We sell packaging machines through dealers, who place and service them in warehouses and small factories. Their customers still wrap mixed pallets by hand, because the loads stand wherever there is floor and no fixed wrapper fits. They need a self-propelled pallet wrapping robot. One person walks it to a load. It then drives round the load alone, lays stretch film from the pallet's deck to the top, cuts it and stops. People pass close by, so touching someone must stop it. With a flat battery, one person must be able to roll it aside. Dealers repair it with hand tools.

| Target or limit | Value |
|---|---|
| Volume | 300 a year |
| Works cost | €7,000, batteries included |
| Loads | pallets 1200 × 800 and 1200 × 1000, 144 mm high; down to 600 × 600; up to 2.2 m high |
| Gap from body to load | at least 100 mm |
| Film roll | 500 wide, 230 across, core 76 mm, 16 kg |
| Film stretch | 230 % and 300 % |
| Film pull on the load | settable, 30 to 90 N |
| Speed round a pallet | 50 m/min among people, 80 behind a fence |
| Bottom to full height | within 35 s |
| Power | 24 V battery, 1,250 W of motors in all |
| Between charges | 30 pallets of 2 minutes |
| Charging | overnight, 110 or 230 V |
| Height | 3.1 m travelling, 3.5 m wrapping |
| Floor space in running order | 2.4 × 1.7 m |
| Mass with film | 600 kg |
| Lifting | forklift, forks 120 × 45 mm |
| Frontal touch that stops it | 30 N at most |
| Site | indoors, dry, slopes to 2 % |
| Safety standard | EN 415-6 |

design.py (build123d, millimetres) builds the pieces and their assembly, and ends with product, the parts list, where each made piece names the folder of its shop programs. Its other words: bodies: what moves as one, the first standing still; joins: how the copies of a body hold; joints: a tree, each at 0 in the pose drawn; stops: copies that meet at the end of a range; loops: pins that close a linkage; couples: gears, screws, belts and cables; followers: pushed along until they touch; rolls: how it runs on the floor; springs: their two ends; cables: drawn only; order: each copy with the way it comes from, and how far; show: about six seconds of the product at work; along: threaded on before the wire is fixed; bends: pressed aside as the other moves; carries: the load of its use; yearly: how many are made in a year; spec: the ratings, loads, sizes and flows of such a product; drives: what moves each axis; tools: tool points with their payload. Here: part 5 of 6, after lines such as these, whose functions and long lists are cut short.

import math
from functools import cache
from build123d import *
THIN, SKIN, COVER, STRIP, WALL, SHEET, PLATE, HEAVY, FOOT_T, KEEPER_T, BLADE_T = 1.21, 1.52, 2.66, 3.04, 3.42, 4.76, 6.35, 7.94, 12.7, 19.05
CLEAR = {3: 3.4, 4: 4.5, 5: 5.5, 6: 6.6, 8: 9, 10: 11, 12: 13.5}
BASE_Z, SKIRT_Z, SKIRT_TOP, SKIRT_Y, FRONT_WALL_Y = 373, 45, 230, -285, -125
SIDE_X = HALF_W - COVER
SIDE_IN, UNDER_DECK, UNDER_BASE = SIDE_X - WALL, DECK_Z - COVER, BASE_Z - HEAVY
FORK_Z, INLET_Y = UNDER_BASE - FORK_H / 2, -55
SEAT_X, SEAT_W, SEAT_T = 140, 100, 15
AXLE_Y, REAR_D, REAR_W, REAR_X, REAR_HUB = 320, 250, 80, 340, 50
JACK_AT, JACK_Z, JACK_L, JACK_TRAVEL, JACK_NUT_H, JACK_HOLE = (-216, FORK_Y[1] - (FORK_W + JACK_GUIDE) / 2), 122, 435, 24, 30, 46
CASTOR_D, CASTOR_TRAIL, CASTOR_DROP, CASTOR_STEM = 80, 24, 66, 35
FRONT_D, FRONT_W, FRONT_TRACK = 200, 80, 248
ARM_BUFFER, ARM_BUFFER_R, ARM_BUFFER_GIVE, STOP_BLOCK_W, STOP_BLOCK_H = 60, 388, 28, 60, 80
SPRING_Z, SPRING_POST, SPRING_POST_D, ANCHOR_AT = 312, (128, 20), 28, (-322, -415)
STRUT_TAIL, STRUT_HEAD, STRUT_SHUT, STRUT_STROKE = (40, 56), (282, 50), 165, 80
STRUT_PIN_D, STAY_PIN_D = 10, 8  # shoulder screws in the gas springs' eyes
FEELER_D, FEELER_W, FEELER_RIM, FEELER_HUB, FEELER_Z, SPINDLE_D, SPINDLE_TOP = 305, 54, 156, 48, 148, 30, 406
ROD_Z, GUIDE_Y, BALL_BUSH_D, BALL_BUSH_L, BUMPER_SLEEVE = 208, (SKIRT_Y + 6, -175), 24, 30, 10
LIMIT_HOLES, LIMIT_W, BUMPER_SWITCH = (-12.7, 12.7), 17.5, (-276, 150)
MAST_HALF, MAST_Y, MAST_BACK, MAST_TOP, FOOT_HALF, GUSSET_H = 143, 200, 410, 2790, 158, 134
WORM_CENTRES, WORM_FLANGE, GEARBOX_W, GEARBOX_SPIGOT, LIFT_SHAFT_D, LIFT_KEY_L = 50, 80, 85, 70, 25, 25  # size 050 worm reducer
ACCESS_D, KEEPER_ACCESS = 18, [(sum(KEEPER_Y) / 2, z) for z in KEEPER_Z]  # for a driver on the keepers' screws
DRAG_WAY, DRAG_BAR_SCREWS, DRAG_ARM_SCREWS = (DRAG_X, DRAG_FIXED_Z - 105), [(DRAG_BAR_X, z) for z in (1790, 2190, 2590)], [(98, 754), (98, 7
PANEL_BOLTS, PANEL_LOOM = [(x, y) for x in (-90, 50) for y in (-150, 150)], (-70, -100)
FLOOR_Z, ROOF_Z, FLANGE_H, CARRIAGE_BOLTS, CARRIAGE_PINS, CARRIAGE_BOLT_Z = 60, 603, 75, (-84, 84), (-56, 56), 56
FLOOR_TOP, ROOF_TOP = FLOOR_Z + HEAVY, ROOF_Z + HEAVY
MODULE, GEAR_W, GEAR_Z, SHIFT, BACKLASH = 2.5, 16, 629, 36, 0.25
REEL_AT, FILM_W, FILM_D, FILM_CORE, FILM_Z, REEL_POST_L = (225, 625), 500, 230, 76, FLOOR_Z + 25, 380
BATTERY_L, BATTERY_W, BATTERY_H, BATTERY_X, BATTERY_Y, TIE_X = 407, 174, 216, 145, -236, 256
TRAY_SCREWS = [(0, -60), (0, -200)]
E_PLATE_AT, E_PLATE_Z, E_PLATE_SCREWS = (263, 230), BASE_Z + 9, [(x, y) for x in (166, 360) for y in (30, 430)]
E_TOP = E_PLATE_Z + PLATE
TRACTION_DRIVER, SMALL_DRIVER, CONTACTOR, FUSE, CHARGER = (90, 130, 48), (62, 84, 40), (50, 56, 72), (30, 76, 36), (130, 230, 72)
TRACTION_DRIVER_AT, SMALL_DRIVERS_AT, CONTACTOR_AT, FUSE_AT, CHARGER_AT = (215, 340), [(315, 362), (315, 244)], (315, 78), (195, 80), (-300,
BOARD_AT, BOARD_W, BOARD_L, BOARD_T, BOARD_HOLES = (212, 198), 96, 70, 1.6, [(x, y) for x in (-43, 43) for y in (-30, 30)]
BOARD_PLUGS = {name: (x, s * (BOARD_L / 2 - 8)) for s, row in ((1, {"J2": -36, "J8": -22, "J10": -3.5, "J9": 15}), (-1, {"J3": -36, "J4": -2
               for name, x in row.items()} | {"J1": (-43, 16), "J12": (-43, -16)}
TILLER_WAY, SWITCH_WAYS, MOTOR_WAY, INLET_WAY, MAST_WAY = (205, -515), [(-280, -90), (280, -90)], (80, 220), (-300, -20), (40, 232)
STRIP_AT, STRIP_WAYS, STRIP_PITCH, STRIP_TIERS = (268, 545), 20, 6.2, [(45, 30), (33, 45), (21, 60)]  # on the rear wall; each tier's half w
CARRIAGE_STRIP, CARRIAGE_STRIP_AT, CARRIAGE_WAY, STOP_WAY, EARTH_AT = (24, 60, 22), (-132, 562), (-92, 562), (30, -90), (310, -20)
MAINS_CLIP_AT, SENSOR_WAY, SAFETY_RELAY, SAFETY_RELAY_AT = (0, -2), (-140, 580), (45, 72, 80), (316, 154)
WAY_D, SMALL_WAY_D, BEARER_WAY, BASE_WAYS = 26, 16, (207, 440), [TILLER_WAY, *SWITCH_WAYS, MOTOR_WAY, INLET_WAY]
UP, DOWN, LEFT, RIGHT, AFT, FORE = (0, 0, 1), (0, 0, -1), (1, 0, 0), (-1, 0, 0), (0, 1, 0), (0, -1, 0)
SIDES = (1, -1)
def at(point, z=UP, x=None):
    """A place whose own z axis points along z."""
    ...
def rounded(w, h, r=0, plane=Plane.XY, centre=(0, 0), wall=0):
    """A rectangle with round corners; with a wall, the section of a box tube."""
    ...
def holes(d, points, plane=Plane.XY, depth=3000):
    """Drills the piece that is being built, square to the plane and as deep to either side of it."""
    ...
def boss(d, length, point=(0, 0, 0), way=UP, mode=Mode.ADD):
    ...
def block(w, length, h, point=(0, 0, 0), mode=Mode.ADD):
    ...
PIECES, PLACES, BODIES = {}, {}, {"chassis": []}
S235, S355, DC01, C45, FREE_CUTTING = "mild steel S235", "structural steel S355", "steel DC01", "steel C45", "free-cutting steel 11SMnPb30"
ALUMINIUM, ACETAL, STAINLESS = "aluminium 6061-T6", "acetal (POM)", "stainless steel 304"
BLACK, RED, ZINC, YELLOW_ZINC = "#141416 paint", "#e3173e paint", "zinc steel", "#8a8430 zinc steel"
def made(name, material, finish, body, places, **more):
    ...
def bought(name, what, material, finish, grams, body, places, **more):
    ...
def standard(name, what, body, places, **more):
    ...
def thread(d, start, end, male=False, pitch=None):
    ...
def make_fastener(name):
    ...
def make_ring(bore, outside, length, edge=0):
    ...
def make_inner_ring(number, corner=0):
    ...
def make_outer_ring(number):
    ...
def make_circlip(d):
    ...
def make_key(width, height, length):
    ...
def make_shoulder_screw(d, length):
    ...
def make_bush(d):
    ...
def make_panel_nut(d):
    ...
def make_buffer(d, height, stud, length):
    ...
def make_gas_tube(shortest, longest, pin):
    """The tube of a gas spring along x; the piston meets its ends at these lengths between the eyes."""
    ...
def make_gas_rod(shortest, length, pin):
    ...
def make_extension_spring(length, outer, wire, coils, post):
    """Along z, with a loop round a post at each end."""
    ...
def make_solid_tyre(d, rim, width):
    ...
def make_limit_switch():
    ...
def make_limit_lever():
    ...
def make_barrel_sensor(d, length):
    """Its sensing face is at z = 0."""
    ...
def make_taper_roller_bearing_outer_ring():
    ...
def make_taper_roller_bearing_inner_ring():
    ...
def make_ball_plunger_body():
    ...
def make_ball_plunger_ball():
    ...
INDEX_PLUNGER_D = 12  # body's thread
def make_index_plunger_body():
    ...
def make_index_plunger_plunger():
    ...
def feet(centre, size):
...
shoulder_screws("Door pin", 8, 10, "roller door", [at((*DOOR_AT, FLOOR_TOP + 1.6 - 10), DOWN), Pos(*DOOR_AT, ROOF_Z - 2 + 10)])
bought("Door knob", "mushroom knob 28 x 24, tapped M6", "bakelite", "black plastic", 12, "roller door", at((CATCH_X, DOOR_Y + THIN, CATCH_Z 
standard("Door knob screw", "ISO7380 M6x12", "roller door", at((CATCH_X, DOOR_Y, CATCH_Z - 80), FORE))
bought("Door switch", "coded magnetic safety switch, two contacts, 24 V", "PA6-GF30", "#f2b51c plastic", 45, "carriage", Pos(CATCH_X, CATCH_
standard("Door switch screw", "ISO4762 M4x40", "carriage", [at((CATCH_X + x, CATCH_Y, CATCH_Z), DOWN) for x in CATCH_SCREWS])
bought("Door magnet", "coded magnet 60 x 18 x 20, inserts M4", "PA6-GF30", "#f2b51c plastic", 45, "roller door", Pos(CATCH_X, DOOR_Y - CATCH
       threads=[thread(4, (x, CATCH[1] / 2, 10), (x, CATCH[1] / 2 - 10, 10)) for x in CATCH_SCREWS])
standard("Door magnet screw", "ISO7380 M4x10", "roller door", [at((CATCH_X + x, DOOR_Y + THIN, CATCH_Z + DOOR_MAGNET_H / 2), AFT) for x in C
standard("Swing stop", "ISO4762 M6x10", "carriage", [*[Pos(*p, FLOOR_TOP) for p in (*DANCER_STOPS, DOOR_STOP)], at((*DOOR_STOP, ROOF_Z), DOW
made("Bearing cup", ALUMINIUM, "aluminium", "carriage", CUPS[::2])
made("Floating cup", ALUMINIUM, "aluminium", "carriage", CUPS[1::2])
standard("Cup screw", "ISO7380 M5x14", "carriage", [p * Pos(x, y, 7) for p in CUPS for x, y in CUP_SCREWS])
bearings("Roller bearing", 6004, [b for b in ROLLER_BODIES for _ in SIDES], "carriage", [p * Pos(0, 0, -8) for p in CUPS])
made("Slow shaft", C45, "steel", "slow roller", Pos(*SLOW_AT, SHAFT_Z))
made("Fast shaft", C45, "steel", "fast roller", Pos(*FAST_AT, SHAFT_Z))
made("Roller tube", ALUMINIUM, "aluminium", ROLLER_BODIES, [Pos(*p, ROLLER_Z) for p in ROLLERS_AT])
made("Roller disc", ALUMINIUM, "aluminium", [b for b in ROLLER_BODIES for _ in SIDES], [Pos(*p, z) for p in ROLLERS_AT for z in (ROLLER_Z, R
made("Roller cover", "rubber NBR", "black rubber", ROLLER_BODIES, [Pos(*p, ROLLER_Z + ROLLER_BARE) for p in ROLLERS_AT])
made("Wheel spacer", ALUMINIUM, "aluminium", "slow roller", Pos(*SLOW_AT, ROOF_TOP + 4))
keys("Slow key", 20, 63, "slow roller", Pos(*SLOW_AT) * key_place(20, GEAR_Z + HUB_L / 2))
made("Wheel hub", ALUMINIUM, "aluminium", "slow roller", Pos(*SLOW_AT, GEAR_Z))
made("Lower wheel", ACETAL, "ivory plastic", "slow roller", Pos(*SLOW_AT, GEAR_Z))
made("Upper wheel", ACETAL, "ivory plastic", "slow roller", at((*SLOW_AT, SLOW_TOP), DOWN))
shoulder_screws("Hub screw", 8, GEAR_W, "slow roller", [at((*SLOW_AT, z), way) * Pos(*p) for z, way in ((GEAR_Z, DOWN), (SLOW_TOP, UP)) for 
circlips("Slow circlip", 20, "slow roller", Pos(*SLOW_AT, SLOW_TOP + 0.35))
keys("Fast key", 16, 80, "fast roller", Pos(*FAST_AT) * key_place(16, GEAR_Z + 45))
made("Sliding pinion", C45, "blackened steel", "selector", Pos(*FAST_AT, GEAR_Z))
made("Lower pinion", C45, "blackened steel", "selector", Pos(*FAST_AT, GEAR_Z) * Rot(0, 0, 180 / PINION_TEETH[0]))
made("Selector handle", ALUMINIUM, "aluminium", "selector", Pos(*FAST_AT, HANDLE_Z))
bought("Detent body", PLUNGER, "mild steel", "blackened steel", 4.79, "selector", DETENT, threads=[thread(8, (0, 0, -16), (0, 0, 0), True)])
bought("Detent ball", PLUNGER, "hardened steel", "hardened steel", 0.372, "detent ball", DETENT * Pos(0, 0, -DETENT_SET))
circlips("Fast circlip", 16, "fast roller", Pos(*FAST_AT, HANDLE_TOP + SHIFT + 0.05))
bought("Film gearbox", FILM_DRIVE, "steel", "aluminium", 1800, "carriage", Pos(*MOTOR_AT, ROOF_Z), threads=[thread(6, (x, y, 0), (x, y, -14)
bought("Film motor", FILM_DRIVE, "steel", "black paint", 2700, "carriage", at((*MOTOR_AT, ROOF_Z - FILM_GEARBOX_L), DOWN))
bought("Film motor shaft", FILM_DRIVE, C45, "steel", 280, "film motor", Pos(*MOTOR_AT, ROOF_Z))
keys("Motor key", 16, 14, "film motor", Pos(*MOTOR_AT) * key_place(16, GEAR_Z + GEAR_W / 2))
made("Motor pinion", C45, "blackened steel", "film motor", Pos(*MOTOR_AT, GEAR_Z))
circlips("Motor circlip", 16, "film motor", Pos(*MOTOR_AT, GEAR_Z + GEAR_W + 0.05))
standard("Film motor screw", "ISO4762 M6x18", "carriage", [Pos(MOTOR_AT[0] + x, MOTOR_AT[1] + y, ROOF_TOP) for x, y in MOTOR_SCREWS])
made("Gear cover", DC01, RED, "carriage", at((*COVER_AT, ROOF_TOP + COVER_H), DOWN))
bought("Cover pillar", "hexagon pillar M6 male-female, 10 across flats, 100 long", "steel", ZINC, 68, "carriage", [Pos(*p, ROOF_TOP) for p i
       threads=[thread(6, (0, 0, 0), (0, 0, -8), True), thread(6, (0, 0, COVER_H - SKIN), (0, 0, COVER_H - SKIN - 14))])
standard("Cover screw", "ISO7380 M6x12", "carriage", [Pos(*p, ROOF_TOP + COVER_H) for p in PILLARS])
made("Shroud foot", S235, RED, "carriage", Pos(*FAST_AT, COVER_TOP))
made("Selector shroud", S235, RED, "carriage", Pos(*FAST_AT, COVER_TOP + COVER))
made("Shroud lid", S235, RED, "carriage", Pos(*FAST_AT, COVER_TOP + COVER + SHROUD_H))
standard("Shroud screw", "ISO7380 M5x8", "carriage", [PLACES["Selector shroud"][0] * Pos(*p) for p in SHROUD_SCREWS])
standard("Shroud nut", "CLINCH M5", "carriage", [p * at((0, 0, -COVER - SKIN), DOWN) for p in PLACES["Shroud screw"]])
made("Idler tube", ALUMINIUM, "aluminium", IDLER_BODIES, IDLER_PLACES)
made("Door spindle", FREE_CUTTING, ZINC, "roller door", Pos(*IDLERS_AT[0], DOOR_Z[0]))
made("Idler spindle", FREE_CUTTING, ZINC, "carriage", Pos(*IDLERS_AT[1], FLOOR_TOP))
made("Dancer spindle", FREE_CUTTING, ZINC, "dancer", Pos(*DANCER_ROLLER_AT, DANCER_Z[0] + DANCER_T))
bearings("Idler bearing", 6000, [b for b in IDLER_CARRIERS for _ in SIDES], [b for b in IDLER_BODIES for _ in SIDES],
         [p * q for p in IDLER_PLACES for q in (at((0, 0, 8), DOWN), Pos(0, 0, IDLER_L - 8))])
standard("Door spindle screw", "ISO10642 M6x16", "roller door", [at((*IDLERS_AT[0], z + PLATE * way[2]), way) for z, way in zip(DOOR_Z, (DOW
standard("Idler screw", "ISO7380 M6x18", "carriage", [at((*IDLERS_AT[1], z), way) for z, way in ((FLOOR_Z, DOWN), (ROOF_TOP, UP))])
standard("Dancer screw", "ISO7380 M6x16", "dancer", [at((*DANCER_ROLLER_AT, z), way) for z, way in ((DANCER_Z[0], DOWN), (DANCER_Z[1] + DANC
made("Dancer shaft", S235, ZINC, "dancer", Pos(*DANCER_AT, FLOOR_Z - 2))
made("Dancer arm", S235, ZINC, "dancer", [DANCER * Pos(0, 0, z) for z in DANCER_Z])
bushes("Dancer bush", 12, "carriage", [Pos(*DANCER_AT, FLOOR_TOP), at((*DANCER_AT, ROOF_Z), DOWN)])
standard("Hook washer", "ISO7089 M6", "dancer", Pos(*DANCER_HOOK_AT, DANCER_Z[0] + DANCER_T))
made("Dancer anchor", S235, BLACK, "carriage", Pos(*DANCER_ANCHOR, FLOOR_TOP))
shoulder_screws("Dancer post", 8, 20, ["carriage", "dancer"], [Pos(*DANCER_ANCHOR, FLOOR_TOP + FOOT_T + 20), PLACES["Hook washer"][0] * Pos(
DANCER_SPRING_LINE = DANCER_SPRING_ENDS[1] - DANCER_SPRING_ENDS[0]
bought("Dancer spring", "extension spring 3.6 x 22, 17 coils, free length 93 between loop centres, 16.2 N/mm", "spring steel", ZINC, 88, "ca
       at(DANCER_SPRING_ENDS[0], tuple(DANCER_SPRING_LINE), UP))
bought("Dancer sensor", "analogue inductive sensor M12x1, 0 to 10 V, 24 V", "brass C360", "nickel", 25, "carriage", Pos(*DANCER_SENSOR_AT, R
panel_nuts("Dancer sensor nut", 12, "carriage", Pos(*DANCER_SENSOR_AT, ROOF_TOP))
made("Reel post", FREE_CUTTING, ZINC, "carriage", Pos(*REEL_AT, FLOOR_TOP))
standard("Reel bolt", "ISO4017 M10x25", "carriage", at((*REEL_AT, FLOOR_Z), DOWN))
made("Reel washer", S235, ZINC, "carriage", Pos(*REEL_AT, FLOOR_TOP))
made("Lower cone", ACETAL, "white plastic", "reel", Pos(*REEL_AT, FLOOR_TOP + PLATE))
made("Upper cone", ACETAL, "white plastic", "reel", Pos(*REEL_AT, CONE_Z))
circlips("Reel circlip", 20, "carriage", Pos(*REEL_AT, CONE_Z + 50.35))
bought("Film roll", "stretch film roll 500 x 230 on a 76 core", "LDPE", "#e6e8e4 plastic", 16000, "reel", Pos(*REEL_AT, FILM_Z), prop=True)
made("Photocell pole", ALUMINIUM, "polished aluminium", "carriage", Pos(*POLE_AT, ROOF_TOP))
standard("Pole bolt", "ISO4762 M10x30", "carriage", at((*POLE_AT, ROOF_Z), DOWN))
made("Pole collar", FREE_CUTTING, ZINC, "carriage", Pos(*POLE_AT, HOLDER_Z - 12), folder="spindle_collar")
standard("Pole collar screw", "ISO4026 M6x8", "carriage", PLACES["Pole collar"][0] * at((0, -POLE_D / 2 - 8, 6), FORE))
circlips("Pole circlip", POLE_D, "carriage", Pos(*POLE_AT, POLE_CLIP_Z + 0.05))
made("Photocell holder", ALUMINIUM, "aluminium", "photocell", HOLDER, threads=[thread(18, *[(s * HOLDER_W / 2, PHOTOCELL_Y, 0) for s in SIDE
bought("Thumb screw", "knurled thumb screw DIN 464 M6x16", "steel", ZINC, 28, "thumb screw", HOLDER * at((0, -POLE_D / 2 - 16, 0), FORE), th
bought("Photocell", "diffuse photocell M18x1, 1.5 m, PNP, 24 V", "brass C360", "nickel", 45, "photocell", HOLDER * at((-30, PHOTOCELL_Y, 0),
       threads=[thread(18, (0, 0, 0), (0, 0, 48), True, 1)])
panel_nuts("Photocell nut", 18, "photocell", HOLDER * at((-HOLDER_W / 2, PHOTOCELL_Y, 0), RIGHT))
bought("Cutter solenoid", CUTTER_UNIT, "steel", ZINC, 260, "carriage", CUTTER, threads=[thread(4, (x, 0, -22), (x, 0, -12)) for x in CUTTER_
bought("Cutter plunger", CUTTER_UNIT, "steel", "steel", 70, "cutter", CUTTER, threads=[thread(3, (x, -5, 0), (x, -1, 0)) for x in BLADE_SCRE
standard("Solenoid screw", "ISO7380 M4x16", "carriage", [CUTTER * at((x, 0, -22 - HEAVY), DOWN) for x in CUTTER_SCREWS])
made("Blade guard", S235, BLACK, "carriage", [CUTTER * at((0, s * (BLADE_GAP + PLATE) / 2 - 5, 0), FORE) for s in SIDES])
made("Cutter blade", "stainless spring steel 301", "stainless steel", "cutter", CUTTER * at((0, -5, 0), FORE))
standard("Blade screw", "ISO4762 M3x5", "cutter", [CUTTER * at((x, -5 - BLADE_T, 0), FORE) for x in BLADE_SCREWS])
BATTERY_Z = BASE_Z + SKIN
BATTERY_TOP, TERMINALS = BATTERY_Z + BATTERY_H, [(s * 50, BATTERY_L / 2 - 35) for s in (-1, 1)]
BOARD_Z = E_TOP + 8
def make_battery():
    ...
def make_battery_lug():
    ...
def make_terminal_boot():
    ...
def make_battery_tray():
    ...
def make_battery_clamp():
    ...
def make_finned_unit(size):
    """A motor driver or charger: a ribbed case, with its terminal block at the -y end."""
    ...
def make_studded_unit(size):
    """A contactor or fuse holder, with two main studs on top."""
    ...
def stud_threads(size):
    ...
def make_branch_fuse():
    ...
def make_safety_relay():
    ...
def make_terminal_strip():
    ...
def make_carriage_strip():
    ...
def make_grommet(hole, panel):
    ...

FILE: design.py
def make_earth_lug():
    with BuildPart() as part:
        boss(10, 1)
        block(14, 4, 1, (8, 0, 0))
        boss(4.5, 9, (10, 0, 2.3), LEFT)
        holes(5.3, [(0, 0)])
    return part.part


def grommets(name, hole, panel, body, places):
    bought(name, f"open cable grommet, hole {hole}, panel {panel:.1f}", "rubber EPDM", "black rubber", round(hole * (panel + 7) / 110), body, places)


def make_electrical_plate():
    units = [(TRACTION_DRIVER_AT, TRACTION_DRIVER), (CONTACTOR_AT, CONTACTOR), (FUSE_AT, FUSE), *[(p, SMALL_DRIVER) for p in SMALL_DRIVERS_AT]]
    with BuildPart() as part:
        extrude(rounded(214, 420, 8, centre=E_PLATE_AT), PLATE)
        holes(CLEAR[6], E_PLATE_SCREWS)
        holes(5, [p for unit in units for p in feet(*unit)] + [swung(p, SAFETY_RELAY_AT, 90) for p in feet(SAFETY_RELAY_AT, SAFETY_RELAY)])
        holes(3, [(BOARD_AT[0] + x, BOARD_AT[1] + y) for x, y in BOARD_HOLES])
    return part.part


def make_relay_board():
    with BuildPart() as part:
        extrude(rounded(BOARD_W, BOARD_L), BOARD_T)
        holes(3.2, BOARD_HOLES)
    return part.part


def make_mains_inlet():
    with BuildPart() as part:
        extrude(rounded(50, 23, 8), 3)
        extrude(rounded(27, 19.5, 2), -22)
        block(24, 16, 18, (0, 0, -14), Mode.SUBTRACT)
        for x, y in ((-7, -2), (0, 2), (7, -2)):
            block(2, 4, 13, (x, y, -14))
        holes(CLEAR[3], [(s * 20, 0) for s in SIDES])
    return part.part


def make_inlet_boot():
    with BuildPart() as part:
        extrude(rounded(31, 23.5, 4), 32)
        extrude(rounded(25.5, 18.4, 2), 30, mode=Mode.SUBTRACT)  # stretched by 6 % over the inlet
        holes(9, [(0, 4)])
        holes(3, [(0, -4)])
    return part.part


made("Battery tray", DC01, BLACK, "chassis", Pos(0, BATTERY_Y, BASE_Z))
standard("Tray screw", "ISO7380 M6x8", "chassis", [Pos(*p, BATTERY_Z) for p in TRAY_SCREWS])
bought("Battery", "sealed lead-acid battery 12 V 120 Ah, 407 x 174 x 216", "ABS", "dark grey plastic", 43000, "chassis", [Pos(s * BATTERY_X, BATTERY_Y, BATTERY_Z) for s in SIDES],
       threads=[thread(8, (x, y, BATTERY_H), (x, y, BATTERY_H - 16)) for x, y in TERMINALS])
bought("Battery lug", "tubular cable lug 16 mm2, M8", "copper", "copper", 12, "chassis", [p * Pos(x, y, BATTERY_H) for p in PLACES["Battery"] for x, y in TERMINALS])
standard("Terminal bolt", "ISO4017 M8x16", "chassis", [p * Pos(0, 0, 2) for p in PLACES["Battery lug"]])
bought("Terminal boot", "insulating terminal cap for a 20 mm post", "rubber EPDM", "black rubber", 6, "chassis", PLACES["Battery lug"])
made("Battery clamp", S235, BLACK, "chassis", Pos(0, BATTERY_Y, BATTERY_TOP))
standard("Tie rod", "ROD M8x240", "chassis", [Pos(s * TIE_X, BATTERY_Y, UNDER_BASE + 240) for s in SIDES])
standard("Tie lock nut", "ISO4032 M8", "chassis", [Pos(s * TIE_X, BATTERY_Y, BASE_Z) for s in SIDES])
standard("Tie nut", "ISO10511 M8", "chassis", [Pos(s * TIE_X, BATTERY_Y, BATTERY_TOP + COVER) for s in SIDES])
made("Electrical plate", "aluminium 5052-H32", "aluminium", "chassis", Pos(0, 0, E_PLATE_Z))
bought("Plate spacer", "spacer sleeve 6.4 x 14 x 9, aluminium", ALUMINIUM, "aluminium", 3, "chassis", [Pos(*p, BASE_Z) for p in E_PLATE_SCREWS])
standard("Plate screw", "ISO4762 M6x22", "chassis", [Pos(*p, E_TOP) for p in E_PLATE_SCREWS])
bought("Traction driver", "four-quadrant DC motor driver 24 V 90 A, with enable, forward and speed limit inputs and brake output", ALUMINIUM, "aluminium", 750, "chassis", Pos(*TRACTION_DRIVER_AT, E_TOP))
bought("Motor driver", "reversing DC motor driver 24 V 30 A, with 30 A fuse and enable input", ALUMINIUM, "aluminium", 260, "chassis", Pos(*SMALL_DRIVERS_AT[0], E_TOP))
bought("Lift driver", "reversing DC motor driver 24 V 15 A, current limit 11.5 A, with 15 A fuse, enable and limit inputs and brake output", ALUMINIUM, "aluminium", 240, "chassis",
       Pos(*SMALL_DRIVERS_AT[1], E_TOP))
bought("Contactor", "DC contactor 100 A with mirror contact, coil 24 V 8 W", "PA6-GF30 V0", "black plastic", 380, "chassis", Pos(*CONTACTOR_AT, E_TOP), threads=stud_threads(CONTACTOR))
bought("Main fuse", "covered fuse holder with ANL fuse 100 A 32 V", "PA6-GF30 V0", "grey plastic", 120, "chassis", Pos(*FUSE_AT, E_TOP), threads=stud_threads(FUSE))
bought("Charger fuse", "covered blade fuse holder for an M8 stud, with fuse 25 A", "PA6 V0", "black plastic", 15, "chassis", Pos(FUSE_AT[0], FUSE_AT[1] + FUSE[1] / 3, E_TOP + FUSE[2]))
bought("Control fuse", "covered blade fuse holder for an M8 stud, with fuse 5 A", "PA6 V0", "black plastic", 15, "chassis",
       Pos(CONTACTOR_AT[0], CONTACTOR_AT[1] - CONTACTOR[1] / 3, E_TOP + CONTACTOR[2]) * Rot(0, 0, 180))
standard("Stud nut", "ISO4032 M8", "chassis", [PLACES[name][0] * Pos(0, y, z) for name, size in (("Charger fuse", FUSE), ("Control fuse", CONTACTOR)) for y, z in ((0, 1.5), (-2 * size[1] / 3, 0))])
bought("Safety relay", "two-channel safety relay 24 V 2 W, force-guided, 3 NO 6 A, cross-fault detection and monitored reset", "PA6 V0", "#f2b51c plastic", 240, "chassis",
       Pos(*SAFETY_RELAY_AT, E_TOP) * Rot(0, 0, 90))
standard("Safety relay screw", "ISO4762 M5x10", "chassis", [PLACES["Safety relay"][0] * Pos(x, y, 3) for x, y in feet((0, 0), SAFETY_RELAY)])
bought("Terminal strip", f"rail terminal blocks with coded plugs, {STRIP_WAYS} three-tier ways, 32 A, with end stops", "PA6 V0", "grey plastic", 560, "chassis", PLACES["DIN rail"][1])  # 44 of its 60 poles are used
bought("Carriage strip", "plug-in terminal block, coded, 2 poles of 32 A and 16 of 6 A in two rows", "PA6 V0", "grey plastic", 55, "carriage", Pos(*CARRIAGE_STRIP_AT, ROOF_TOP))
standard("Strip screw", "ISO4762 M5x10", "carriage", [Pos(*p, ROOF_TOP + 3) for p in feet(CARRIAGE_STRIP_AT, CARRIAGE_STRIP)])
bought("Charger", "high-frequency battery charger 110/230 V to 24 V 15 A, fused, with drive interlock", ALUMINIUM, "aluminium", 2300, "chassis", Pos(*CHARGER_AT, BASE_Z))
standard("Unit screw", "ISO4762 M5x10", "chassis", [p * Pos(x, y, 3) for name, size in (("Traction driver", TRACTION_DRIVER), ("Motor driver", SMALL_DRIVER), ("Lift driver", SMALL_DRIVER),
         ("Contactor", CONTACTOR), ("Main fuse", FUSE), ("Charger", CHARGER)) for p in PLACES[name] for x, y in feet((0, 0), size)])
made("Relay board", "FR4", "green plastic", "chassis", Pos(*BOARD_AT, BOARD_Z))
bought("Board spacer", "spacer sleeve 3.2 x 6 x 8, nylon", "pa6", "white plastic", 0.2, "chassis", [Pos(BOARD_AT[0] + x, BOARD_AT[1] + y, E_TOP) for x, y in BOARD_HOLES])
standard("Board screw", "ISO4762 M3x16", "chassis", [p * Pos(0, 0, 8 + BOARD_T) for p in PLACES["Board spacer"]])
bought("Mains inlet", "IEC appliance inlet C14, 10 A, flanged", "pa6", "black plastic", 12, "chassis", at((SIDE_X, INLET_Y, FORK_Z), LEFT))
standard("Inlet screw", "ISO7380 M3x8", "chassis", [at((SIDE_X + 3, INLET_Y + s * 20, FORK_Z), LEFT) for s in SIDES])
bought("Inlet boot", "insulating boot for a C14 inlet", "rubber EPDM", "black rubber", 8, "chassis", PLACES["Mains inlet"][0] * at((0, 0, -WALL), DOWN, LEFT))
# The earth stud is screwed in dry. Its pad is masked from the powder, and a toothed washer bites into the bare steel.
standard("Earth screw", "ISO4762 M5x20", "chassis", Pos(*EARTH_AT, BASE_Z), finish=ZINC)
bought("Earth washer", "toothed lock washer DIN 6798 A 5.3", "spring steel", ZINC, 0.3, "chassis", at((*EARTH_AT, UNDER_BASE), DOWN))
bought("Earth lug", "crimp ring lug M5, 1.5 mm2", "copper", "copper", 1.5, "chassis", at((*EARTH_AT, UNDER_BASE - 0.6), DOWN))
standard("Earth nut", "ISO10511 M5", "chassis", at((*EARTH_AT, UNDER_BASE - 1.6), DOWN))
grommets("Plate grommet", WAY_D, HEAVY, ["chassis"] * len(BASE_WAYS) + ["carriage"], [*[Pos(*p, UNDER_BASE) for p in BASE_WAYS], Pos(*CARRIAGE_WAY, ROOF_Z)])
grommets("Wall grommet", SMALL_WAY_D, STRIP, "chassis", [at((x, FRONT_WALL_Y + STRIP, BUMPER_SWITCH[1]), FORE) for x, _ in SWITCH_WAYS])
grommets("Stop grommet", SMALL_WAY_D, HEAVY, "chassis", [p * at((STOP_WAY[0], 0, STOP_WAY[1]), AFT) for p in STOPS])
grommets("Bearer grommet", WAY_D, SHEET, "chassis", [at((s * SEAT_X - SHEET / 2, *BEARER_WAY), LEFT) for s in SIDES])
grommets("Loom grommet", WAY_D, STRIP + COVER, "chassis", PANEL * Pos(*PANEL_LOOM, -STRIP))
grommets("Cover grommet", WAY_D, SKIN, ["carriage", "chassis", "carriage"],
         [Pos(*CARRIAGE_WAY, COVER_TOP - SKIN), at((DRAG_WAY[0], MAST_BACK, DRAG_WAY[1]), AFT), Pos(*SENSOR_WAY, COVER_TOP - SKIN)])


# ---------------------------------------------------------------- assembly
def placed(name, piece):
    return [place * piece for place in PLACES[name]]


if __name__ == "__main__":
    assembly = Compound(children=[
        *placed("Base plate", make_base_plate()),  # Base plate
        *placed("Left side plate", make_left_side_plate()),  # Left side plate
        *placed("Right side plate", make_right_side_plate()),  # Right side plate
        *placed("Front wall", make_front_wall()),  # Front wall
        *placed("Rear wall", make_rear_wall()),  # Rear wall
        *placed("Fork channel", make_fork_channel()),  # Fork channel
        *placed("Mast bearer", make_mast_bearer()),  # Mast bearer
        *placed("Left mast seat", make_left_mast_seat()),  # Left mast seat
        *placed("Right mast seat", make_right_mast_seat()),  # Right mast seat
        *placed("Hinge bar", make_hinge_bar()),  # Hinge bar
        *placed("Axle hanger", make_axle_hanger()),  # Axle hanger
        *placed("Hanger gusset", make_hanger_gusset()),  # Hanger gusset
        *placed("Bumper guide", make_bumper_guide()),  # Bumper guide
        *placed("Kingpin housing", make_kingpin_housing()),  # Kingpin housing
        *placed("Grease nipple", make_grease_nipple()),  # Grease nipple
        *placed("Jack nut", make_jack_nut()),  # Jack nut
        *placed("Jack guide", make_jack_guide()),  # Jack guide
        *placed("Stop block", make_stop_block()),  # Stop block
        *placed("Stay lug", make_stay_lug()),  # Stay lug
        *placed("Transaxle case", make_transaxle_case()),  # Transaxle case
        *placed("Traction motor", make_traction_motor()),  # Traction motor
        *placed("Traction brake", make_motor_brake(104)),  # Traction brake
        *placed("Traction encoder", make_encoder()),  # Traction encoder
        *placed("Half shaft", make_half_shaft()),  # Half shaft
        *placed("Wheel key", make_key(8, 7, 40)),  # Wheel key
        *placed("Rear wheel centre", make_rear_wheel_centre()),  # Rear wheel centre
        *placed("Rear tyre", make_solid_tyre(REAR_D, 190, REAR_W)),  # Rear tyre
        *placed("Wheel washer", make_fastener("ISO7089 M16")),  # Wheel washer
        *placed("Wheel nut", make_fastener("ISO10511 M16")),  # Wheel nut
        *placed("Axle bolt", make_fastener("ISO4762 M10x35")),  # Axle bolt
        *placed("Axle nut", make_weld_nut()),  # Axle nut
        *placed("Jack screw", make_fastener(f"ROD M20x{JACK_L}")),  # Jack screw
        *placed("Jack lock nut", make_fastener("ISO4032 M20")),  # Jack lock nut
        *placed("Jack stop nut", make_fastener("ISO4032 M20")),  # Jack stop nut
        *placed("Jack drag screw", make_fastener("ISO4026 M8x12")),  # Jack drag screw
        *placed("Jack ram", make_jack_ram()),  # Jack ram
        *placed("Castor fork", make_castor_fork()),  # Castor fork
        *placed("Castor wheel", make_solid_tyre(CASTOR_D, 10.1, 33.6)),  # Castor wheel
        *placed("Steering plate", make_steering_plate()),  # Steering plate
        *placed("Steering cheek", make_steering_cheek()),  # Steering cheek
        *placed("Steering front", make_steering_front()),  # Steering front
        *placed("Tiller ear", make_tiller_ear()),  # Tiller ear
        *placed("Steering keel", make_steering_keel()),  # Steering keel
        *placed("Buffer lug", make_buffer_lug()),  # Buffer lug
        *placed("Kingpin", make_kingpin()),  # Kingpin
        *placed("Front axle", make_front_axle()),  # Front axle
        *placed("Kingpin cap", make_kingpin_cap()),  # Kingpin cap
        *placed("Kingpin nut", make_fastener("ISO10511 M20")),  # Kingpin nut
        *placed("Angle magnet", make_angle_magnet()),  # Angle magnet
        *placed("Angle bracket", make_angle_bracket()),  # Angle bracket
        *placed("Angle bracket screw", make_fastener("ISO4762 M5x12")),  # Angle bracket screw
        *placed("Angle sensor", make_barrel_sensor(18, 36)),  # Angle sensor
        *placed("Angle sensor nut", make_panel_nut(18)),  # Angle sensor nut
        *placed("Taper cup", make_taper_roller_bearing_outer_ring()),  # Taper cup
        *placed("Taper cone", make_taper_roller_bearing_inner_ring()),  # Taper cone
        *placed("Kingpin seal", make_ring(45, 72, 8)),  # Kingpin seal
        *placed("Front wheel centre", make_front_wheel_centre()),  # Front wheel centre
        *placed("Front tyre", make_solid_tyre(FRONT_D, 156, FRONT_W)),  # Front tyre
        *placed("Front bearing inner", make_inner_ring(6204)),  # Front bearing inner
        *placed("Front bearing outer", make_outer_ring(6204)),  # Front bearing outer
        *placed("Front circlip", make_circlip(20)),  # Front circlip
        *placed("Front spacer", make_ring(20.2, 26, FRONT_W - 28)),  # Front spacer
        *placed("Tiller buffer", make_buffer(36, BUFFER_L, 8, 8)),  # Tiller buffer
        *placed("Spring anchor", make_spring_anchor()),  # Spring anchor
        *placed("Stop post", make_stop_post()),  # Stop post
        *placed("Stop sleeve", make_stop_sleeve()),  # Stop sleeve
        *placed("Arm buffer", make_buffer(ARM_BUFFER, ARM_BUFFER, 10, 12)),  # Arm buffer
        *placed("Anchor nut", make_fastener("ISO10511 M12")),  # Anchor nut
        *placed("Spring post", make_spring_post()),  # Spring post
        *placed("Spring post nut", make_fastener("ISO10511 M12")),  # Spring post nut
        *placed("Steering spring", make_extension_spring(SPRING_LINE.length, 40, 5, 36, SPRING_POST_D)),  # Steering spring
        *placed("Lock pin", make_lock_pin()),  # Lock pin
        *placed("Lock pin collar", make_lock_pin_collar()),  # Lock pin collar
        *placed("Tiller tube", make_tiller_tube()),  # Tiller tube
        *placed("Tiller boss", make_tiller_boss()),  # Tiller boss
        *placed("Tiller foot", make_tiller_foot()),  # Tiller foot
        *placed("Tiller lever", make_tiller_lever()),  # Tiller lever
        *placed("Tiller head floor", make_tiller_head_floor()),  # Tiller head floor
        *placed("Tiller head", make_tiller_head()),  # Tiller head
        *placed("Tiller grip", make_tiller_grip()),  # Tiller grip
        *placed("Button plate", make_button_plate()),  # Button plate
        *placed("Button plate screw", make_fastener("ISO7380 M3x8")),  # Button plate screw
        *placed("Button guard", make_button_guard()),  # Button guard
        *placed("Guard screw", make_fastener("ISO7380 M3x14")),  # Guard screw
        *placed("Guard knob", make_guard_knob()),  # Guard knob
        *placed("Drive button", make_push_button()),  # Drive button
        *placed("Drive button nut", make_panel_nut(22)),  # Drive button nut
        *placed("Cable gland", make_cable_gland()),  # Cable gland
        *placed("Tiller bush", make_bush(12)),  # Tiller bush
        *placed("Tiller pin", make_shoulder_screw(12, 80)),  # Tiller pin
        *placed("Tiller nut", make_fastener("ISO10511 M10")),  # Tiller nut
        *placed("Tiller strut tube", make_gas_tube(STRUT_SHUT, STRUT_SHUT + STRUT_STROKE, STRUT_PIN_D)),  # Tiller strut tube
        *placed("Tiller strut rod", make_gas_rod(STRUT_SHUT, STRUT_L, STRUT_PIN_D)),  # Tiller strut rod
        *placed("Strut pin", make_shoulder_screw(STRUT_PIN_D, 20)),  # Strut pin
        *placed("Arm socket", make_arm_socket()),  # Arm socket
        *placed("Arm tongue", make_arm_tongue()),  # Arm tongue
        *placed("Arm root", make_arm_root()),  # Arm root
        *placed("Arm crank", make_arm_crank()),  # Arm crank
        *placed("Arm end", make_arm_end()),  # Arm end
        *placed("Spindle block", make_spindle_block()),  # Spindle block
        *placed("Arm bolt", make_fastener("ISO4017 M10x65")),  # Arm bolt
        *placed("Arm nut", make_fastener("ISO10511 M10")),  # Arm nut
        *placed("Spindle clamp bolt", make_fastener("ISO4017 M8x12")),  # Spindle clamp bolt
        *placed("Feeler spindle", make_feeler_spindle()),  # Feeler spindle
        *placed("Spindle collar", make_spindle_collar()),  # Spindle collar
        *placed("Collar screw", make_fastener("ISO4026 M6x8")),  # Collar screw
        *placed("Feeler rim", make_feeler_rim()),  # Feeler rim
        *placed("Feeler tyre", make_feeler_tyre()),  # Feeler tyre
        *placed("Feeler bearing inner", make_inner_ring(6004)),  # Feeler bearing inner
        *placed("Feeler bearing outer", make_outer_ring(6004)),  # Feeler bearing outer
        *placed("Feeler spacer", make_ring(20.2, 26, FEELER_HUB - 24)),  # Feeler spacer
        *placed("Feeler washer", make_feeler_washer()),  # Feeler washer
        *placed("Feeler nut", make_fastener("ISO10511 M12")),  # Feeler nut
        *placed("Bumper hoop", make_bumper_hoop()),  # Bumper hoop
        *placed("Bumper facing", make_bumper_facing()),  # Bumper facing
        *placed("Bumper post", make_bumper_post()),  # Bumper post

        *placed("Bumper rod", make_bumper_rod()),  # Bumper rod
        *placed("Bumper pin", make_bumper_pin()),  # Bumper pin
        *placed("Bumper spring", make_bumper_spring()),  # Bumper spring
        *placed("Bumper bolt", make_fastener("ISO4017 M8x25")),  # Bumper bolt
        *placed("Bumper sleeve", make_ring(8.4, 18, BUMPER_SLEEVE)),  # Bumper sleeve
        *placed("Rod washer", make_fastener("ISO7089 M10")),  # Rod washer
        *placed("Rod clamp bolt", make_fastener("ISO4017 M10x45")),  # Rod clamp bolt
        *placed("Bumper bush", make_ball_bush()),  # Bumper bush
        *placed("Bumper washer", make_fastener("ISO7089 M16")),  # Bumper washer
        *placed("Bumper circlip", make_circlip(16)),  # Bumper circlip
        *placed("Bumper switch", make_limit_switch()),  # Bumper switch
        *placed("Bumper switch lever", make_limit_lever()),  # Bumper switch lever
        *placed("Bumper switch screw", make_fastener("ISO4762 M4x22")),  # Bumper switch screw
        *placed("Left deck", make_left_deck()),  # Left deck
        *placed("Right deck", make_right_deck()),  # Right deck
        *placed("Jack plug", make_access_plug(JACK_HOLE, COVER)),  # Jack plug
        *placed("Deck screw", make_fastener("ISO7380 M5x8")),  # Deck screw
        *placed("Hood top", make_hood_top()),  # Hood top
        *placed("Hood wall", make_hood_wall()),  # Hood wall
        *placed("Hood rib", make_hood_rib()),  # Hood rib
        *placed("Hood lug", make_hood_lug()),  # Hood lug
        *placed("Hood trim", make_hood_trim()),  # Hood trim
        *placed("Hood pull", make_hood_pull()),  # Hood pull
        *placed("Pull rosette", make_ring(5.3, 18, 2)),  # Pull rosette
        *placed("Pull screw", make_fastener("ISO4762 M5x12")),  # Pull screw
        *placed("Deck leaf", make_deck_leaf()),  # Deck leaf
        *placed("Hood leaf", make_hood_leaf()),  # Hood leaf
        *placed("Deck leaf screw", make_fastener("ISO7380 M5x14")),  # Deck leaf screw
        *placed("Hood leaf screw", make_fastener("ISO7380 M5x12")),  # Hood leaf screw
        *placed("Hood leaf nut", make_fastener("ISO10511 M5")),  # Hood leaf nut
        *placed("Hood stay tube", make_gas_tube(STAY_SHUT, STAY_OPEN, STAY_PIN_D)),  # Hood stay tube
        *placed("Hood stay rod", make_gas_rod(STAY_SHUT, STAY_L, STAY_PIN_D)),  # Hood stay rod
        *placed("Stay pin", make_shoulder_screw(STAY_PIN_D, 20)),  # Stay pin
        *placed("Disconnect body", make_disconnect_body()),  # Disconnect body
        *placed("Disconnect knob", make_disconnect_knob()),  # Disconnect knob
        *placed("Disconnect screw", make_fastener("ISO4762 M5x20")),  # Disconnect screw
        *placed("Disconnect nut", make_fastener("ISO10511 M5")),  # Disconnect nut
        *placed("Mast foot", make_mast_foot()),  # Mast foot
        *placed("Mast", make_mast()),  # Mast
        *placed("Mast back", make_mast_back()),  # Mast back
        *placed("Mast gusset", make_mast_gusset()),  # Mast gusset
        *placed("Left rail", make_left_rail()),  # Left rail
        *placed("Right rail", make_right_rail()),  # Right rail
        *placed("Mast bolt", make_fastener("ISO10642 M12x30")),  # Mast bolt
        *placed("Rail screw", make_fastener("ISO4017 M6x12")),  # Rail screw
        *placed("Nameplate", make_nameplate()),  # Nameplate
        *placed("Access plug", make_access_plug(ACCESS_D, STRIP)),  # Access plug
        *placed("Mast cap", make_mast_cap()),  # Mast cap
        *placed("Cap screw", make_fastener("ISO7380 M6x12")),  # Cap screw
        *placed("Tensioner fork", make_tensioner_fork()),  # Tensioner fork
        *placed("Tension bolt", make_fastener("ISO4017 M8x40")),  # Tension bolt
        *placed("Tension nut", make_fastener("ISO10511 M8")),  # Tension nut
        *placed("Head sprocket", make_head_sprocket()),  # Head sprocket
        *placed("Head sprocket race", make_head_sprocket_race()),  # Head sprocket race
        *placed("Head bolt", make_fastener("ISO4017 M12x120")),  # Head bolt
        *placed("Head nut", make_fastener("ISO10511 M12")),  # Head nut
        *placed("Lift chain", make_lift_chain()),  # Lift chain
        *placed("Slot cover", make_slot_cover()),  # Slot cover
        *placed("Cable slot cover", make_cable_slot_cover()),  # Cable slot cover
        *placed("Slot cover screw", make_fastener("ISO7380 M5x8")),  # Slot cover screw
        *placed("Slot cover nut", make_fastener("CLINCH M5")),  # Slot cover nut
        *placed("Stop bracket", make_stop_bracket()),  # Stop bracket
        *placed("Stop bracket screw", make_fastener("ISO4762 M6x16")),  # Stop bracket screw
        *placed("Stop bracket nut", make_fastener("CLINCH M6")),  # Stop bracket nut
        *placed("Lift buffer", make_buffer(28, 20, 8, 10)),  # Lift buffer
        *placed("Lift switch", make_limit_switch()),  # Lift switch
        *placed("Lift switch lever", make_limit_lever()),  # Lift switch lever
        *placed("Lift switch screw", make_fastener("ISO4762 M4x22")),  # Lift switch screw
        *placed("Lift bracket", make_lift_bracket()),  # Lift bracket
        *placed("Lift bracket bolt", make_fastener("ISO4762 M8x14")),  # Lift bracket bolt
        *placed("Lift gearbox", make_lift_gearbox()),  # Lift gearbox
        *placed("Lift motor", make_dc_motor()),  # Lift motor
        *placed("Lift brake", make_motor_brake(78)),  # Lift brake
        *placed("Lift encoder", make_encoder()),  # Lift encoder
        *placed("Lift shaft", make_lift_shaft()),  # Lift shaft
        *placed("Gearbox screw", make_fastener("ISO4762 M8x20")),  # Gearbox screw
        *placed("Lift key", make_key(8, 7, LIFT_KEY_L)),  # Lift key
        *placed("Drive sprocket", make_drive_sprocket()),  # Drive sprocket
        *placed("Sprocket screw", make_fastener("ISO4026 M6x10")),  # Sprocket screw
        *placed("Chain guard", make_chain_guard()),  # Chain guard
        *placed("Chain guard screw", make_fastener("ISO7380 M5x8")),  # Chain guard screw
        *placed("Cable clip", make_cable_clip()),  # Cable clip
        *placed("Mast clip", make_mast_clip()),  # Mast clip
        *placed("Cable clip screw", make_fastener("ISO7380 M5x12")),  # Cable clip screw
        *placed("Mains clip screw", make_fastener("ISO7380 M5x16")),  # Mains clip screw
        *placed("Side clip screw", make_fastener("ISO4762 M5x12")),  # Side clip screw
        *placed("Loop clip", make_small_clip(6)),  # Loop clip
        *placed("Loop clip screw", make_fastener("ISO7380 M5x16")),  # Loop clip screw
        *placed("Lead clip", make_small_clip(4)),  # Lead clip
        *placed("Lead clip screw", make_fastener("ISO7380 M5x12")),  # Lead clip screw
        *placed("Control box back", make_control_box_back()),  # Control box back
        *placed("Control box bolt", make_fastener("ISO4762 M6x10")),  # Control box bolt
        *placed("Control box nut", make_fastener("CLINCH M6")),  # Control box nut
        *placed("Control box fascia", make_control_box_fascia()),  # Control box fascia
        *placed("Control box cheek", make_control_box_cheek()),  # Control box cheek
        *placed("Fascia screw", make_fastener("ISO7380 M5x8")),  # Fascia screw
        *placed("Fascia washer", make_ring(CLEAR[5], 18, 0.8)),  # Fascia washer
        *placed("Fascia nut", make_fastener("CLINCH M5")),  # Fascia nut
        *placed("DIN rail", make_din_rail()),  # DIN rail
        *placed("DIN rail stud", make_fastener("STUD M4x10")),  # DIN rail stud
        *placed("DIN rail nut", make_fastener("ISO10511 M4")),  # DIN rail nut
        *placed("PLC", make_plc()),  # PLC
        *placed("Touch panel", make_touch_panel()),  # Touch panel
        *placed("Touch screen", make_touch_screen()),  # Touch screen
        *placed("Touch panel nut", make_fastener("ISO4032 M5")),  # Touch panel nut
        *placed("Key switch", make_key_switch()),  # Key switch
        *placed("Battery gauge", make_battery_gauge()),  # Battery gauge
        *placed("Panel button", make_push_button()),  # Panel button
        *placed("Sounder", make_push_button()),  # Sounder
        *placed("Stop body", make_stop_body()),  # Stop body
        *placed("Stop mushroom", make_stop_mushroom()),  # Stop mushroom
        *placed("Panel nut", make_panel_nut(22)),  # Panel nut
        *placed("Slide", make_slide()),  # Slide
        *placed("Lift tongue", make_lift_tongue()),  # Lift tongue
        *placed("Tongue rib", make_tongue_rib()),  # Tongue rib
        *placed("Chain keeper", make_chain_keeper()),  # Chain keeper
        *placed("Keeper screw", make_fastener("ISO4762 M5x25")),  # Keeper screw
        *placed("Guide stud", make_guide_stud()),  # Guide stud
        *placed("Guide wheel", make_guide_wheel()),  # Guide wheel
        *placed("Guide bearing inner", make_inner_ring(6001)),  # Guide bearing inner
        *placed("Guide bearing outer", make_outer_ring(6001)),  # Guide bearing outer
        *placed("Guide circlip", make_circlip(12)),  # Guide circlip
        *placed("Guide nut", make_fastener("ISO10511 M10")),  # Guide nut
        *placed("Glide stud", make_glide_stud()),  # Glide stud
        *placed("Glide pad", make_glide_pad()),  # Glide pad
        *placed("Glide nut", make_fastener("ISO4032 M10")),  # Glide nut
        *placed("Carriage pin", make_dowel()),  # Carriage pin
        *placed("Drag bar", make_drag_bar()),  # Drag bar
        *placed("Drag bar screw", make_fastener("ISO7380 M5x12")),  # Drag bar screw
        *placed("Drag arm", make_drag_arm()),  # Drag arm
        *placed("Drag arm screw", make_fastener("ISO4762 M6x10")),  # Drag arm screw
        *placed("Energy chain end", make_energy_chain_end()),  # Energy chain end
        *placed("Energy chain screw", make_fastener("ISO7380 M5x12")),  # Energy chain screw
        *placed("Carriage floor", make_carriage_floor()),  # Carriage floor
        *placed("Carriage roof", make_carriage_roof()),  # Carriage roof
        *placed("Carriage bolt", make_fastener("ISO4762 M8x16")),  # Carriage bolt
        *placed("Safety edge", make_safety_edge()),  # Safety edge
        *placed("Safety edge screw", make_fastener("ISO7380 M5x16")),  # Safety edge screw
        *placed("Carriage upright", make_carriage_upright()),  # Carriage upright
        *placed("Frame dowel", make_dowel()),  # Frame dowel
        *placed("Frame screw", make_fastener("ISO7380 M6x20")),  # Frame screw
        *placed("Nip guard", make_nip_guard()),  # Nip guard
        *placed("Nip guard screw", make_fastener("ISO7380 M5x12")),  # Nip guard screw
        *placed("Roller door", make_roller_door()),  # Roller door
        *placed("Door post", make_door_post()),  # Door post
        *placed("Lower door arm", make_lower_door_arm()),  # Lower door arm
        *placed("Upper door arm", make_upper_door_arm()),  # Upper door arm
        *placed("Latch body", make_index_plunger_body()),  # Latch body
        *placed("Latch pin", make_index_plunger_plunger()),  # Latch pin
        *placed("Latch nut", make_panel_nut(INDEX_PLUNGER_D)),  # Latch nut
        *placed("Door washer", make_ring(8.4, 16, 1.6)),  # Door washer
        *placed("Door pin", make_shoulder_screw(8, 10)),  # Door pin
        *placed("Door knob", make_door_knob()),  # Door knob
        *placed("Door knob screw", make_fastener("ISO7380 M6x12")),  # Door knob screw
        *placed("Door switch", make_door_switch()),  # Door switch
        *placed("Door switch screw", make_fastener("ISO4762 M4x40")),  # Door switch screw
        *placed("Door magnet", make_door_magnet()),  # Door magnet
        *placed("Door magnet screw", make_fastener("ISO7380 M4x10")),  # Door magnet screw
        *placed("Swing stop", make_fastener("ISO4762 M6x10")),  # Swing stop
        *placed("Bearing cup", make_bearing_cup()),  # Bearing cup
        *placed("Floating cup", make_floating_cup()),  # Floating cup
        *placed("Cup screw", make_fastener("ISO7380 M5x14")),  # Cup screw
        *placed("Roller bearing inner", make_inner_ring(6004, 0.6)),  # Roller bearing inner
        *placed("Roller bearing outer", make_outer_ring(6004)),  # Roller bearing outer
        *placed("Slow shaft", make_slow_shaft()),  # Slow shaft
        *placed("Fast shaft", make_fast_shaft()),  # Fast shaft
        *placed("Roller tube", make_roller_tube()),  # Roller tube
        *placed("Roller disc", make_roller_disc()),  # Roller disc
        *placed("Roller cover", make_roller_cover()),  # Roller cover
        *placed("Wheel spacer", make_wheel_spacer()),  # Wheel spacer
        *placed("Slow key", make_key(6, 6, 63)),  # Slow key
        *placed("Wheel hub", make_wheel_hub()),  # Wheel hub
        *placed("Lower wheel", make_lower_wheel()),  # Lower wheel
        *placed("Upper wheel", make_upper_wheel()),  # Upper wheel
        *placed("Hub screw", make_shoulder_screw(8, GEAR_W)),  # Hub screw
        *placed("Slow circlip", make_circlip(20)),  # Slow circlip
        *placed("Fast key", make_key(5, 5, 80)),  # Fast key
        *placed("Sliding pinion", make_sliding_pinion()),  # Sliding pinion
        *placed("Lower pinion", make_lower_pinion()),  # Lower pinion
        *placed("Selector handle", make_selector_handle()),  # Selector handle
        *placed("Detent body", make_ball_plunger_body()),  # Detent body
        *placed("Detent ball", make_ball_plunger_ball()),  # Detent ball
        *placed("Fast circlip", make_circlip(16)),  # Fast circlip
        *placed("Film gearbox", make_film_gearbox()),  # Film gearbox
        *placed("Film motor", make_dc_motor()),  # Film motor
        *placed("Film motor shaft", make_film_motor_shaft()),  # Film motor shaft
        *placed("Motor key", make_key(5, 5, 14)),  # Motor key
        *placed("Motor pinion", make_motor_pinion()),  # Motor pinion
        *placed("Motor circlip", make_circlip(16)),  # Motor circlip
        *placed("Film motor screw", make_fastener("ISO4762 M6x18")),  # Film motor screw
        *placed("Gear cover", make_gear_cover()),  # Gear cover
        *placed("Cover pillar", make_cover_pillar()),  # Cover pillar
        *placed("Cover screw", make_fastener("ISO7380 M6x12")),  # Cover screw
        *placed("Shroud foot", make_shroud_foot()),  # Shroud foot
        *placed("Selector shroud", make_selector_shroud()),  # Selector shroud
        *placed("Shroud lid", make_shroud_lid()),  # Shroud lid
        *placed("Shroud screw", make_fastener("ISO7380 M5x8")),  # Shroud screw
        *placed("Shroud nut", make_fastener("CLINCH M5")),  # Shroud nut
        *placed("Idler tube", make_idler_tube()),  # Idler tube
        *placed("Door spindle", make_door_spindle()),  # Door spindle
        *placed("Door spindle screw", make_fastener("ISO10642 M6x16")),  # Door spindle screw
        *placed("Idler spindle", make_idler_spindle()),  # Idler spindle
        *placed("Dancer spindle", make_dancer_spindle()),  # Dancer spindle
        *placed("Idler bearing inner", make_inner_ring(6000)),  # Idler bearing inner
        *placed("Idler bearing outer", make_outer_ring(6000)),  # Idler bearing outer
        *placed("Idler screw", make_fastener("ISO7380 M6x18")),  # Idler screw
        *placed("Dancer screw", make_fastener("ISO7380 M6x16")),  # Dancer screw
        *placed("Dancer shaft", make_dancer_shaft()),  # Dancer shaft
        *placed("Dancer arm", make_dancer_arm()),  # Dancer arm
        *placed("Dancer bush", make_bush(12)),  # Dancer bush
        *placed("Hook washer", make_fastener("ISO7089 M6")),  # Hook washer
        *placed("Dancer anchor", make_dancer_anchor()),  # Dancer anchor
        *placed("Dancer post", make_shoulder_screw(8, 20)),  # Dancer post
        *placed("Dancer spring", make_extension_spring(DANCER_SPRING_LINE.length, 22, 3.6, 17, 8)),  # Dancer spring
        *placed("Dancer sensor", make_barrel_sensor(12, 36)),  # Dancer sensor
        *placed("Dancer sensor nut", make_panel_nut(12)),  # Dancer sensor nut
        *placed("Reel post", make_reel_post()),  # Reel post
        *placed("Reel bolt", make_fastener("ISO4017 M10x25")),  # Reel bolt
        *placed("Reel washer", make_reel_washer()),  # Reel washer
        *placed("Lower cone", make_lower_cone()),  # Lower cone
        *placed("Upper cone", make_upper_cone()),  # Upper cone
        *placed("Reel circlip", make_circlip(20)),  # Reel circlip
        *placed("Film roll", make_ring(FILM_CORE, FILM_D, FILM_W)),  # Film roll
        *placed("Photocell pole", make_photocell_pole()),  # Photocell pole
        *placed("Pole bolt", make_fastener("ISO4762 M10x30")),  # Pole bolt
        *placed("Pole collar", make_spindle_collar()),  # Pole collar
        *placed("Pole collar screw", make_fastener("ISO4026 M6x8")),  # Pole collar screw
        *placed("Pole circlip", make_circlip(30)),  # Pole circlip
        *placed("Photocell holder", make_photocell_holder()),  # Photocell holder
        *placed("Thumb screw", make_thumb_screw()),  # Thumb screw
        *placed("Photocell", make_barrel_sensor(18, 48)),  # Photocell
        *placed("Photocell nut", make_panel_nut(18)),  # Photocell nut
        *placed("Cutter solenoid", make_cutter_solenoid()),  # Cutter solenoid
        *placed("Cutter plunger", make_cutter_plunger()),  # Cutter plunger
        *placed("Solenoid screw", make_fastener("ISO7380 M4x16")),  # Solenoid screw
        *placed("Blade guard", make_blade_guard()),  # Blade guard
        *placed("Cutter blade", make_cutter_blade()),  # Cutter blade
        *placed("Blade screw", make_fastener("ISO4762 M3x5")),  # Blade screw
        *placed("Battery tray", make_battery_tray()),  # Battery tray
        *placed("Tray screw", make_fastener("ISO7380 M6x8")),  # Tray screw
        *placed("Battery", make_battery()),  # Battery
        *placed("Battery lug", make_battery_lug()),  # Battery lug
        *placed("Terminal bolt", make_fastener("ISO4017 M8x16")),  # Terminal bolt
        *placed("Terminal boot", make_terminal_boot()),  # Terminal boot
        *placed("Battery clamp", make_battery_clamp()),  # Battery clamp
        *placed("Tie rod", make_fastener("ROD M8x240")),  # Tie rod
        *placed("Tie lock nut", make_fastener("ISO4032 M8")),  # Tie lock nut
        *placed("Tie nut", make_fastener("ISO10511 M8")),  # Tie nut
        *placed("Electrical plate", make_electrical_plate()),  # Electrical plate
        *placed("Plate spacer", make_ring(6.4, 14, 9)),  # Plate spacer
        *placed("Plate screw", make_fastener("ISO4762 M6x22")),  # Plate screw
        *placed("Traction driver", make_finned_unit(TRACTION_DRIVER)),  # Traction driver
        *placed("Motor driver", make_finned_unit(SMALL_DRIVER)),  # Motor driver
        *placed("Lift driver", make_finned_unit(SMALL_DRIVER)),  # Lift driver
        *placed("Contactor", make_studded_unit(CONTACTOR)),  # Contactor
        *placed("Main fuse", make_studded_unit(FUSE)),  # Main fuse
        *placed("Charger fuse", make_branch_fuse()),  # Charger fuse
        *placed("Control fuse", make_branch_fuse()),  # Control fuse
        *placed("Stud nut", make_fastener("ISO4032 M8")),  # Stud nut
        *placed("Safety relay", make_safety_relay()),  # Safety relay
        *placed("Safety relay screw", make_fastener("ISO4762 M5x10")),  # Safety relay screw
        *placed("Terminal strip", make_terminal_strip()),  # Terminal strip
        *placed("Carriage strip", make_carriage_strip()),  # Carriage strip
        *placed("Strip screw", make_fastener("ISO4762 M5x10")),  # Strip screw
        *placed("Charger", make_finned_unit(CHARGER)),  # Charger
        *placed("Unit screw", make_fastener("ISO4762 M5x10")),  # Unit screw
        *placed("Relay board", make_relay_board()),  # Relay board
        *placed("Board spacer", make_ring(3.2, 6, 8)),  # Board spacer
        *placed("Board screw", make_fastener("ISO4762 M3x16")),  # Board screw
        *placed("Mains inlet", make_mains_inlet()),  # Mains inlet
        *placed("Inlet screw", make_fastener("ISO7380 M3x8")),  # Inlet screw
        *placed("Earth lug", make_earth_lug()),  # Earth lug
        *placed("Earth screw", make_fastener("ISO4762 M5x20")),  # Earth screw
        *placed("Earth washer", make_ring(5.3, 10, 0.6)),  # Earth washer
        *placed("Earth nut", make_fastener("ISO10511 M5")),  # Earth nut
        *placed("Inlet boot", make_inlet_boot()),  # Inlet boot
        *placed("Plate grommet", make_grommet(WAY_D, HEAVY)),  # Plate grommet
        *placed("Wall grommet", make_grommet(SMALL_WAY_D, STRIP)),  # Wall grommet
        *placed("Stop grommet", make_grommet(SMALL_WAY_D, HEAVY)),  # Stop grommet
        *placed("Bearer grommet", make_grommet(WAY_D, SHEET)),  # Bearer grommet
        *placed("Loom grommet", make_grommet(WAY_D, STRIP + COVER)),  # Loom grommet
        *placed("Cover grommet", make_grommet(WAY_D, SKIN)),  # Cover grommet
    ])

# ---------------------------------------------------------------- how it is joined, moves and goes together
def copies(*names):
    """All copies of these pieces; a name with its number stands for itself."""
    return [copy for name in names for copy in ([f"{name}-{k + 1}" for k in range(len(PLACES[name]))] if name in PLACES else [name])]


def place_of(copy):
    name, _, number = copy.rpartition("-")
    return PLACES[name][int(number) - 1]


def spot(place, *point):
    return list((place * Pos(*point)).position)


def axis_of(place, way=UP):
    return [round(b - a, 9) for a, b in zip(spot(place), spot(place, *way))]


def joined(how, first, *others):
    """Each of the others is joined to the first; copies are shared out in their order."""
    a = copies(first)
    return [[a[k * len(a) // n], b[k * len(b) // n], how] for b in map(copies, others) for n in [max(len(a), len(b))] for k in range(n)]


def hinge(name, on, copy, **more):
    """The body of that name turns about the z axis of the copy."""
    return {"name": name, "type": "hinge", "on": on, "moves": name, "at": spot(place_of(copy)), "axis": axis_of(place_of(copy)), **more}


def slide(name, on, moves, copy, axis, travel, **more):
    return {"name": name, "type": "slide", "on": on, "moves": moves, "at": spot(place_of(copy)), "axis": axis, "range": travel, **more}


def put(*names, way=None, own=UP, travel=60):
    """Steps that bring the copies in from that way, or else each along its own axis."""
    steps = []
    for name in names:
        ways = {}
        for copy in copies(name):
            ways.setdefault(tuple(way or axis_of(place_of(copy), own)), []).append(copy)
        steps += [{"put": some, "from": list(w), "travel": travel} for w, some in ways.items()]
    return steps


def along(path, *names):
    """A step whose way out is several straight moves."""
    return [{"put": copies(*names), "path": path}]


def unit(*names, way=None, own=UP, travel=60):
    """The parts of a bought unit go in together."""
    return [{"put": list(parts), "from": list(way or axis_of(place_of(parts[0]), own)), "travel": travel} for parts in zip(*map(copies, names))]


def group(name, steps, way=UP, travel=100, path=None):
    return [{"group": name, "steps": steps}, {"put": ["@" + name], **({"path": path} if path else {"from": list(way), "travel": travel})}]


def clip(*names):
    return put(*names, own=RIGHT, travel=25)


def cable(d, colour, *points):
    """A cable round these corners. They lie on the chassis until a body's name says otherwise."""
    body, run = "chassis", []
    for p in points:
        if isinstance(p, str):
            body = p
        else:
            run.append((body, Vector(*p)))
    legs = [b - a for (_, a), (_, b) in zip(run, run[1:])]
    turns = [0, *[math.tan(math.radians(a.get_angle(b) / 2)) for a, b in zip(legs, legs[1:])], 0]
    room = [(leg.length - 1) / (a + b + 1e-9) for leg, a, b in zip(legs, turns, turns[1:])]
    through = [(*run[0], legs[0])]
    for k, (body, corner) in enumerate(run[1:-1], 1):
        back = turns[k] * min(7 * d, room[k - 1], room[k])
        through += [(body, corner + leg.normalized() * back * s, leg) for s, leg in ((-1, legs[k - 1]), (1, legs[k]))]
    return {"d": d, "finish": colour + " rubber", "through": [[b, list(p), list(leg.normalized())] for b, p, leg in [*through, (*run[-1], legs[-1])]]}


def up(terminal, z):
    """A lead rises from its terminal to that height."""
    return [terminal, (*terminal[:2], z)]


def down(terminal, z):
    return up(terminal, z)[::-1]


def arch(d, colour, a, b, z, *between):
    return cable(d, colour, *up(a, z), *between, *down(b, z))


def terminal(centre, size, k, floor=E_TOP):
    """Terminal k, from -2.5 to 2.5, of a driver or of the charger."""
    return centre[0] + k * (size[0] - 10) / 6, centre[1] + 6 - size[1] / 2, floor + 20


def stud(centre, size, side):
    return centre[0], centre[1] + side * size[1] / 3, E_TOP + size[2] + 14


def way(k, row):
    """Square into way k, from 0 to 19, of the terminal strip. Rows 1 to 3 are the tiers' upper ends, -1 to -3 their lower ones."""
    half, high = STRIP_TIERS[abs(row) - 1]
    return [spot(PLACES["Terminal strip"][0], STRIP_PITCH * (k - (STRIP_WAYS - 1) / 2), math.copysign(half - 6, row), z) for z in (100, high)]


def to_strip(d, colour, start, k, row):
    return cable(d, colour, *up(start, way(k, row)[0][2]), *way(k, row))


def plug(name):
    return BOARD_AT[0] + BOARD_PLUGS[name][0] + 2.5, BOARD_AT[1] + BOARD_PLUGS[name][1], BOARD_Z + BOARD_T
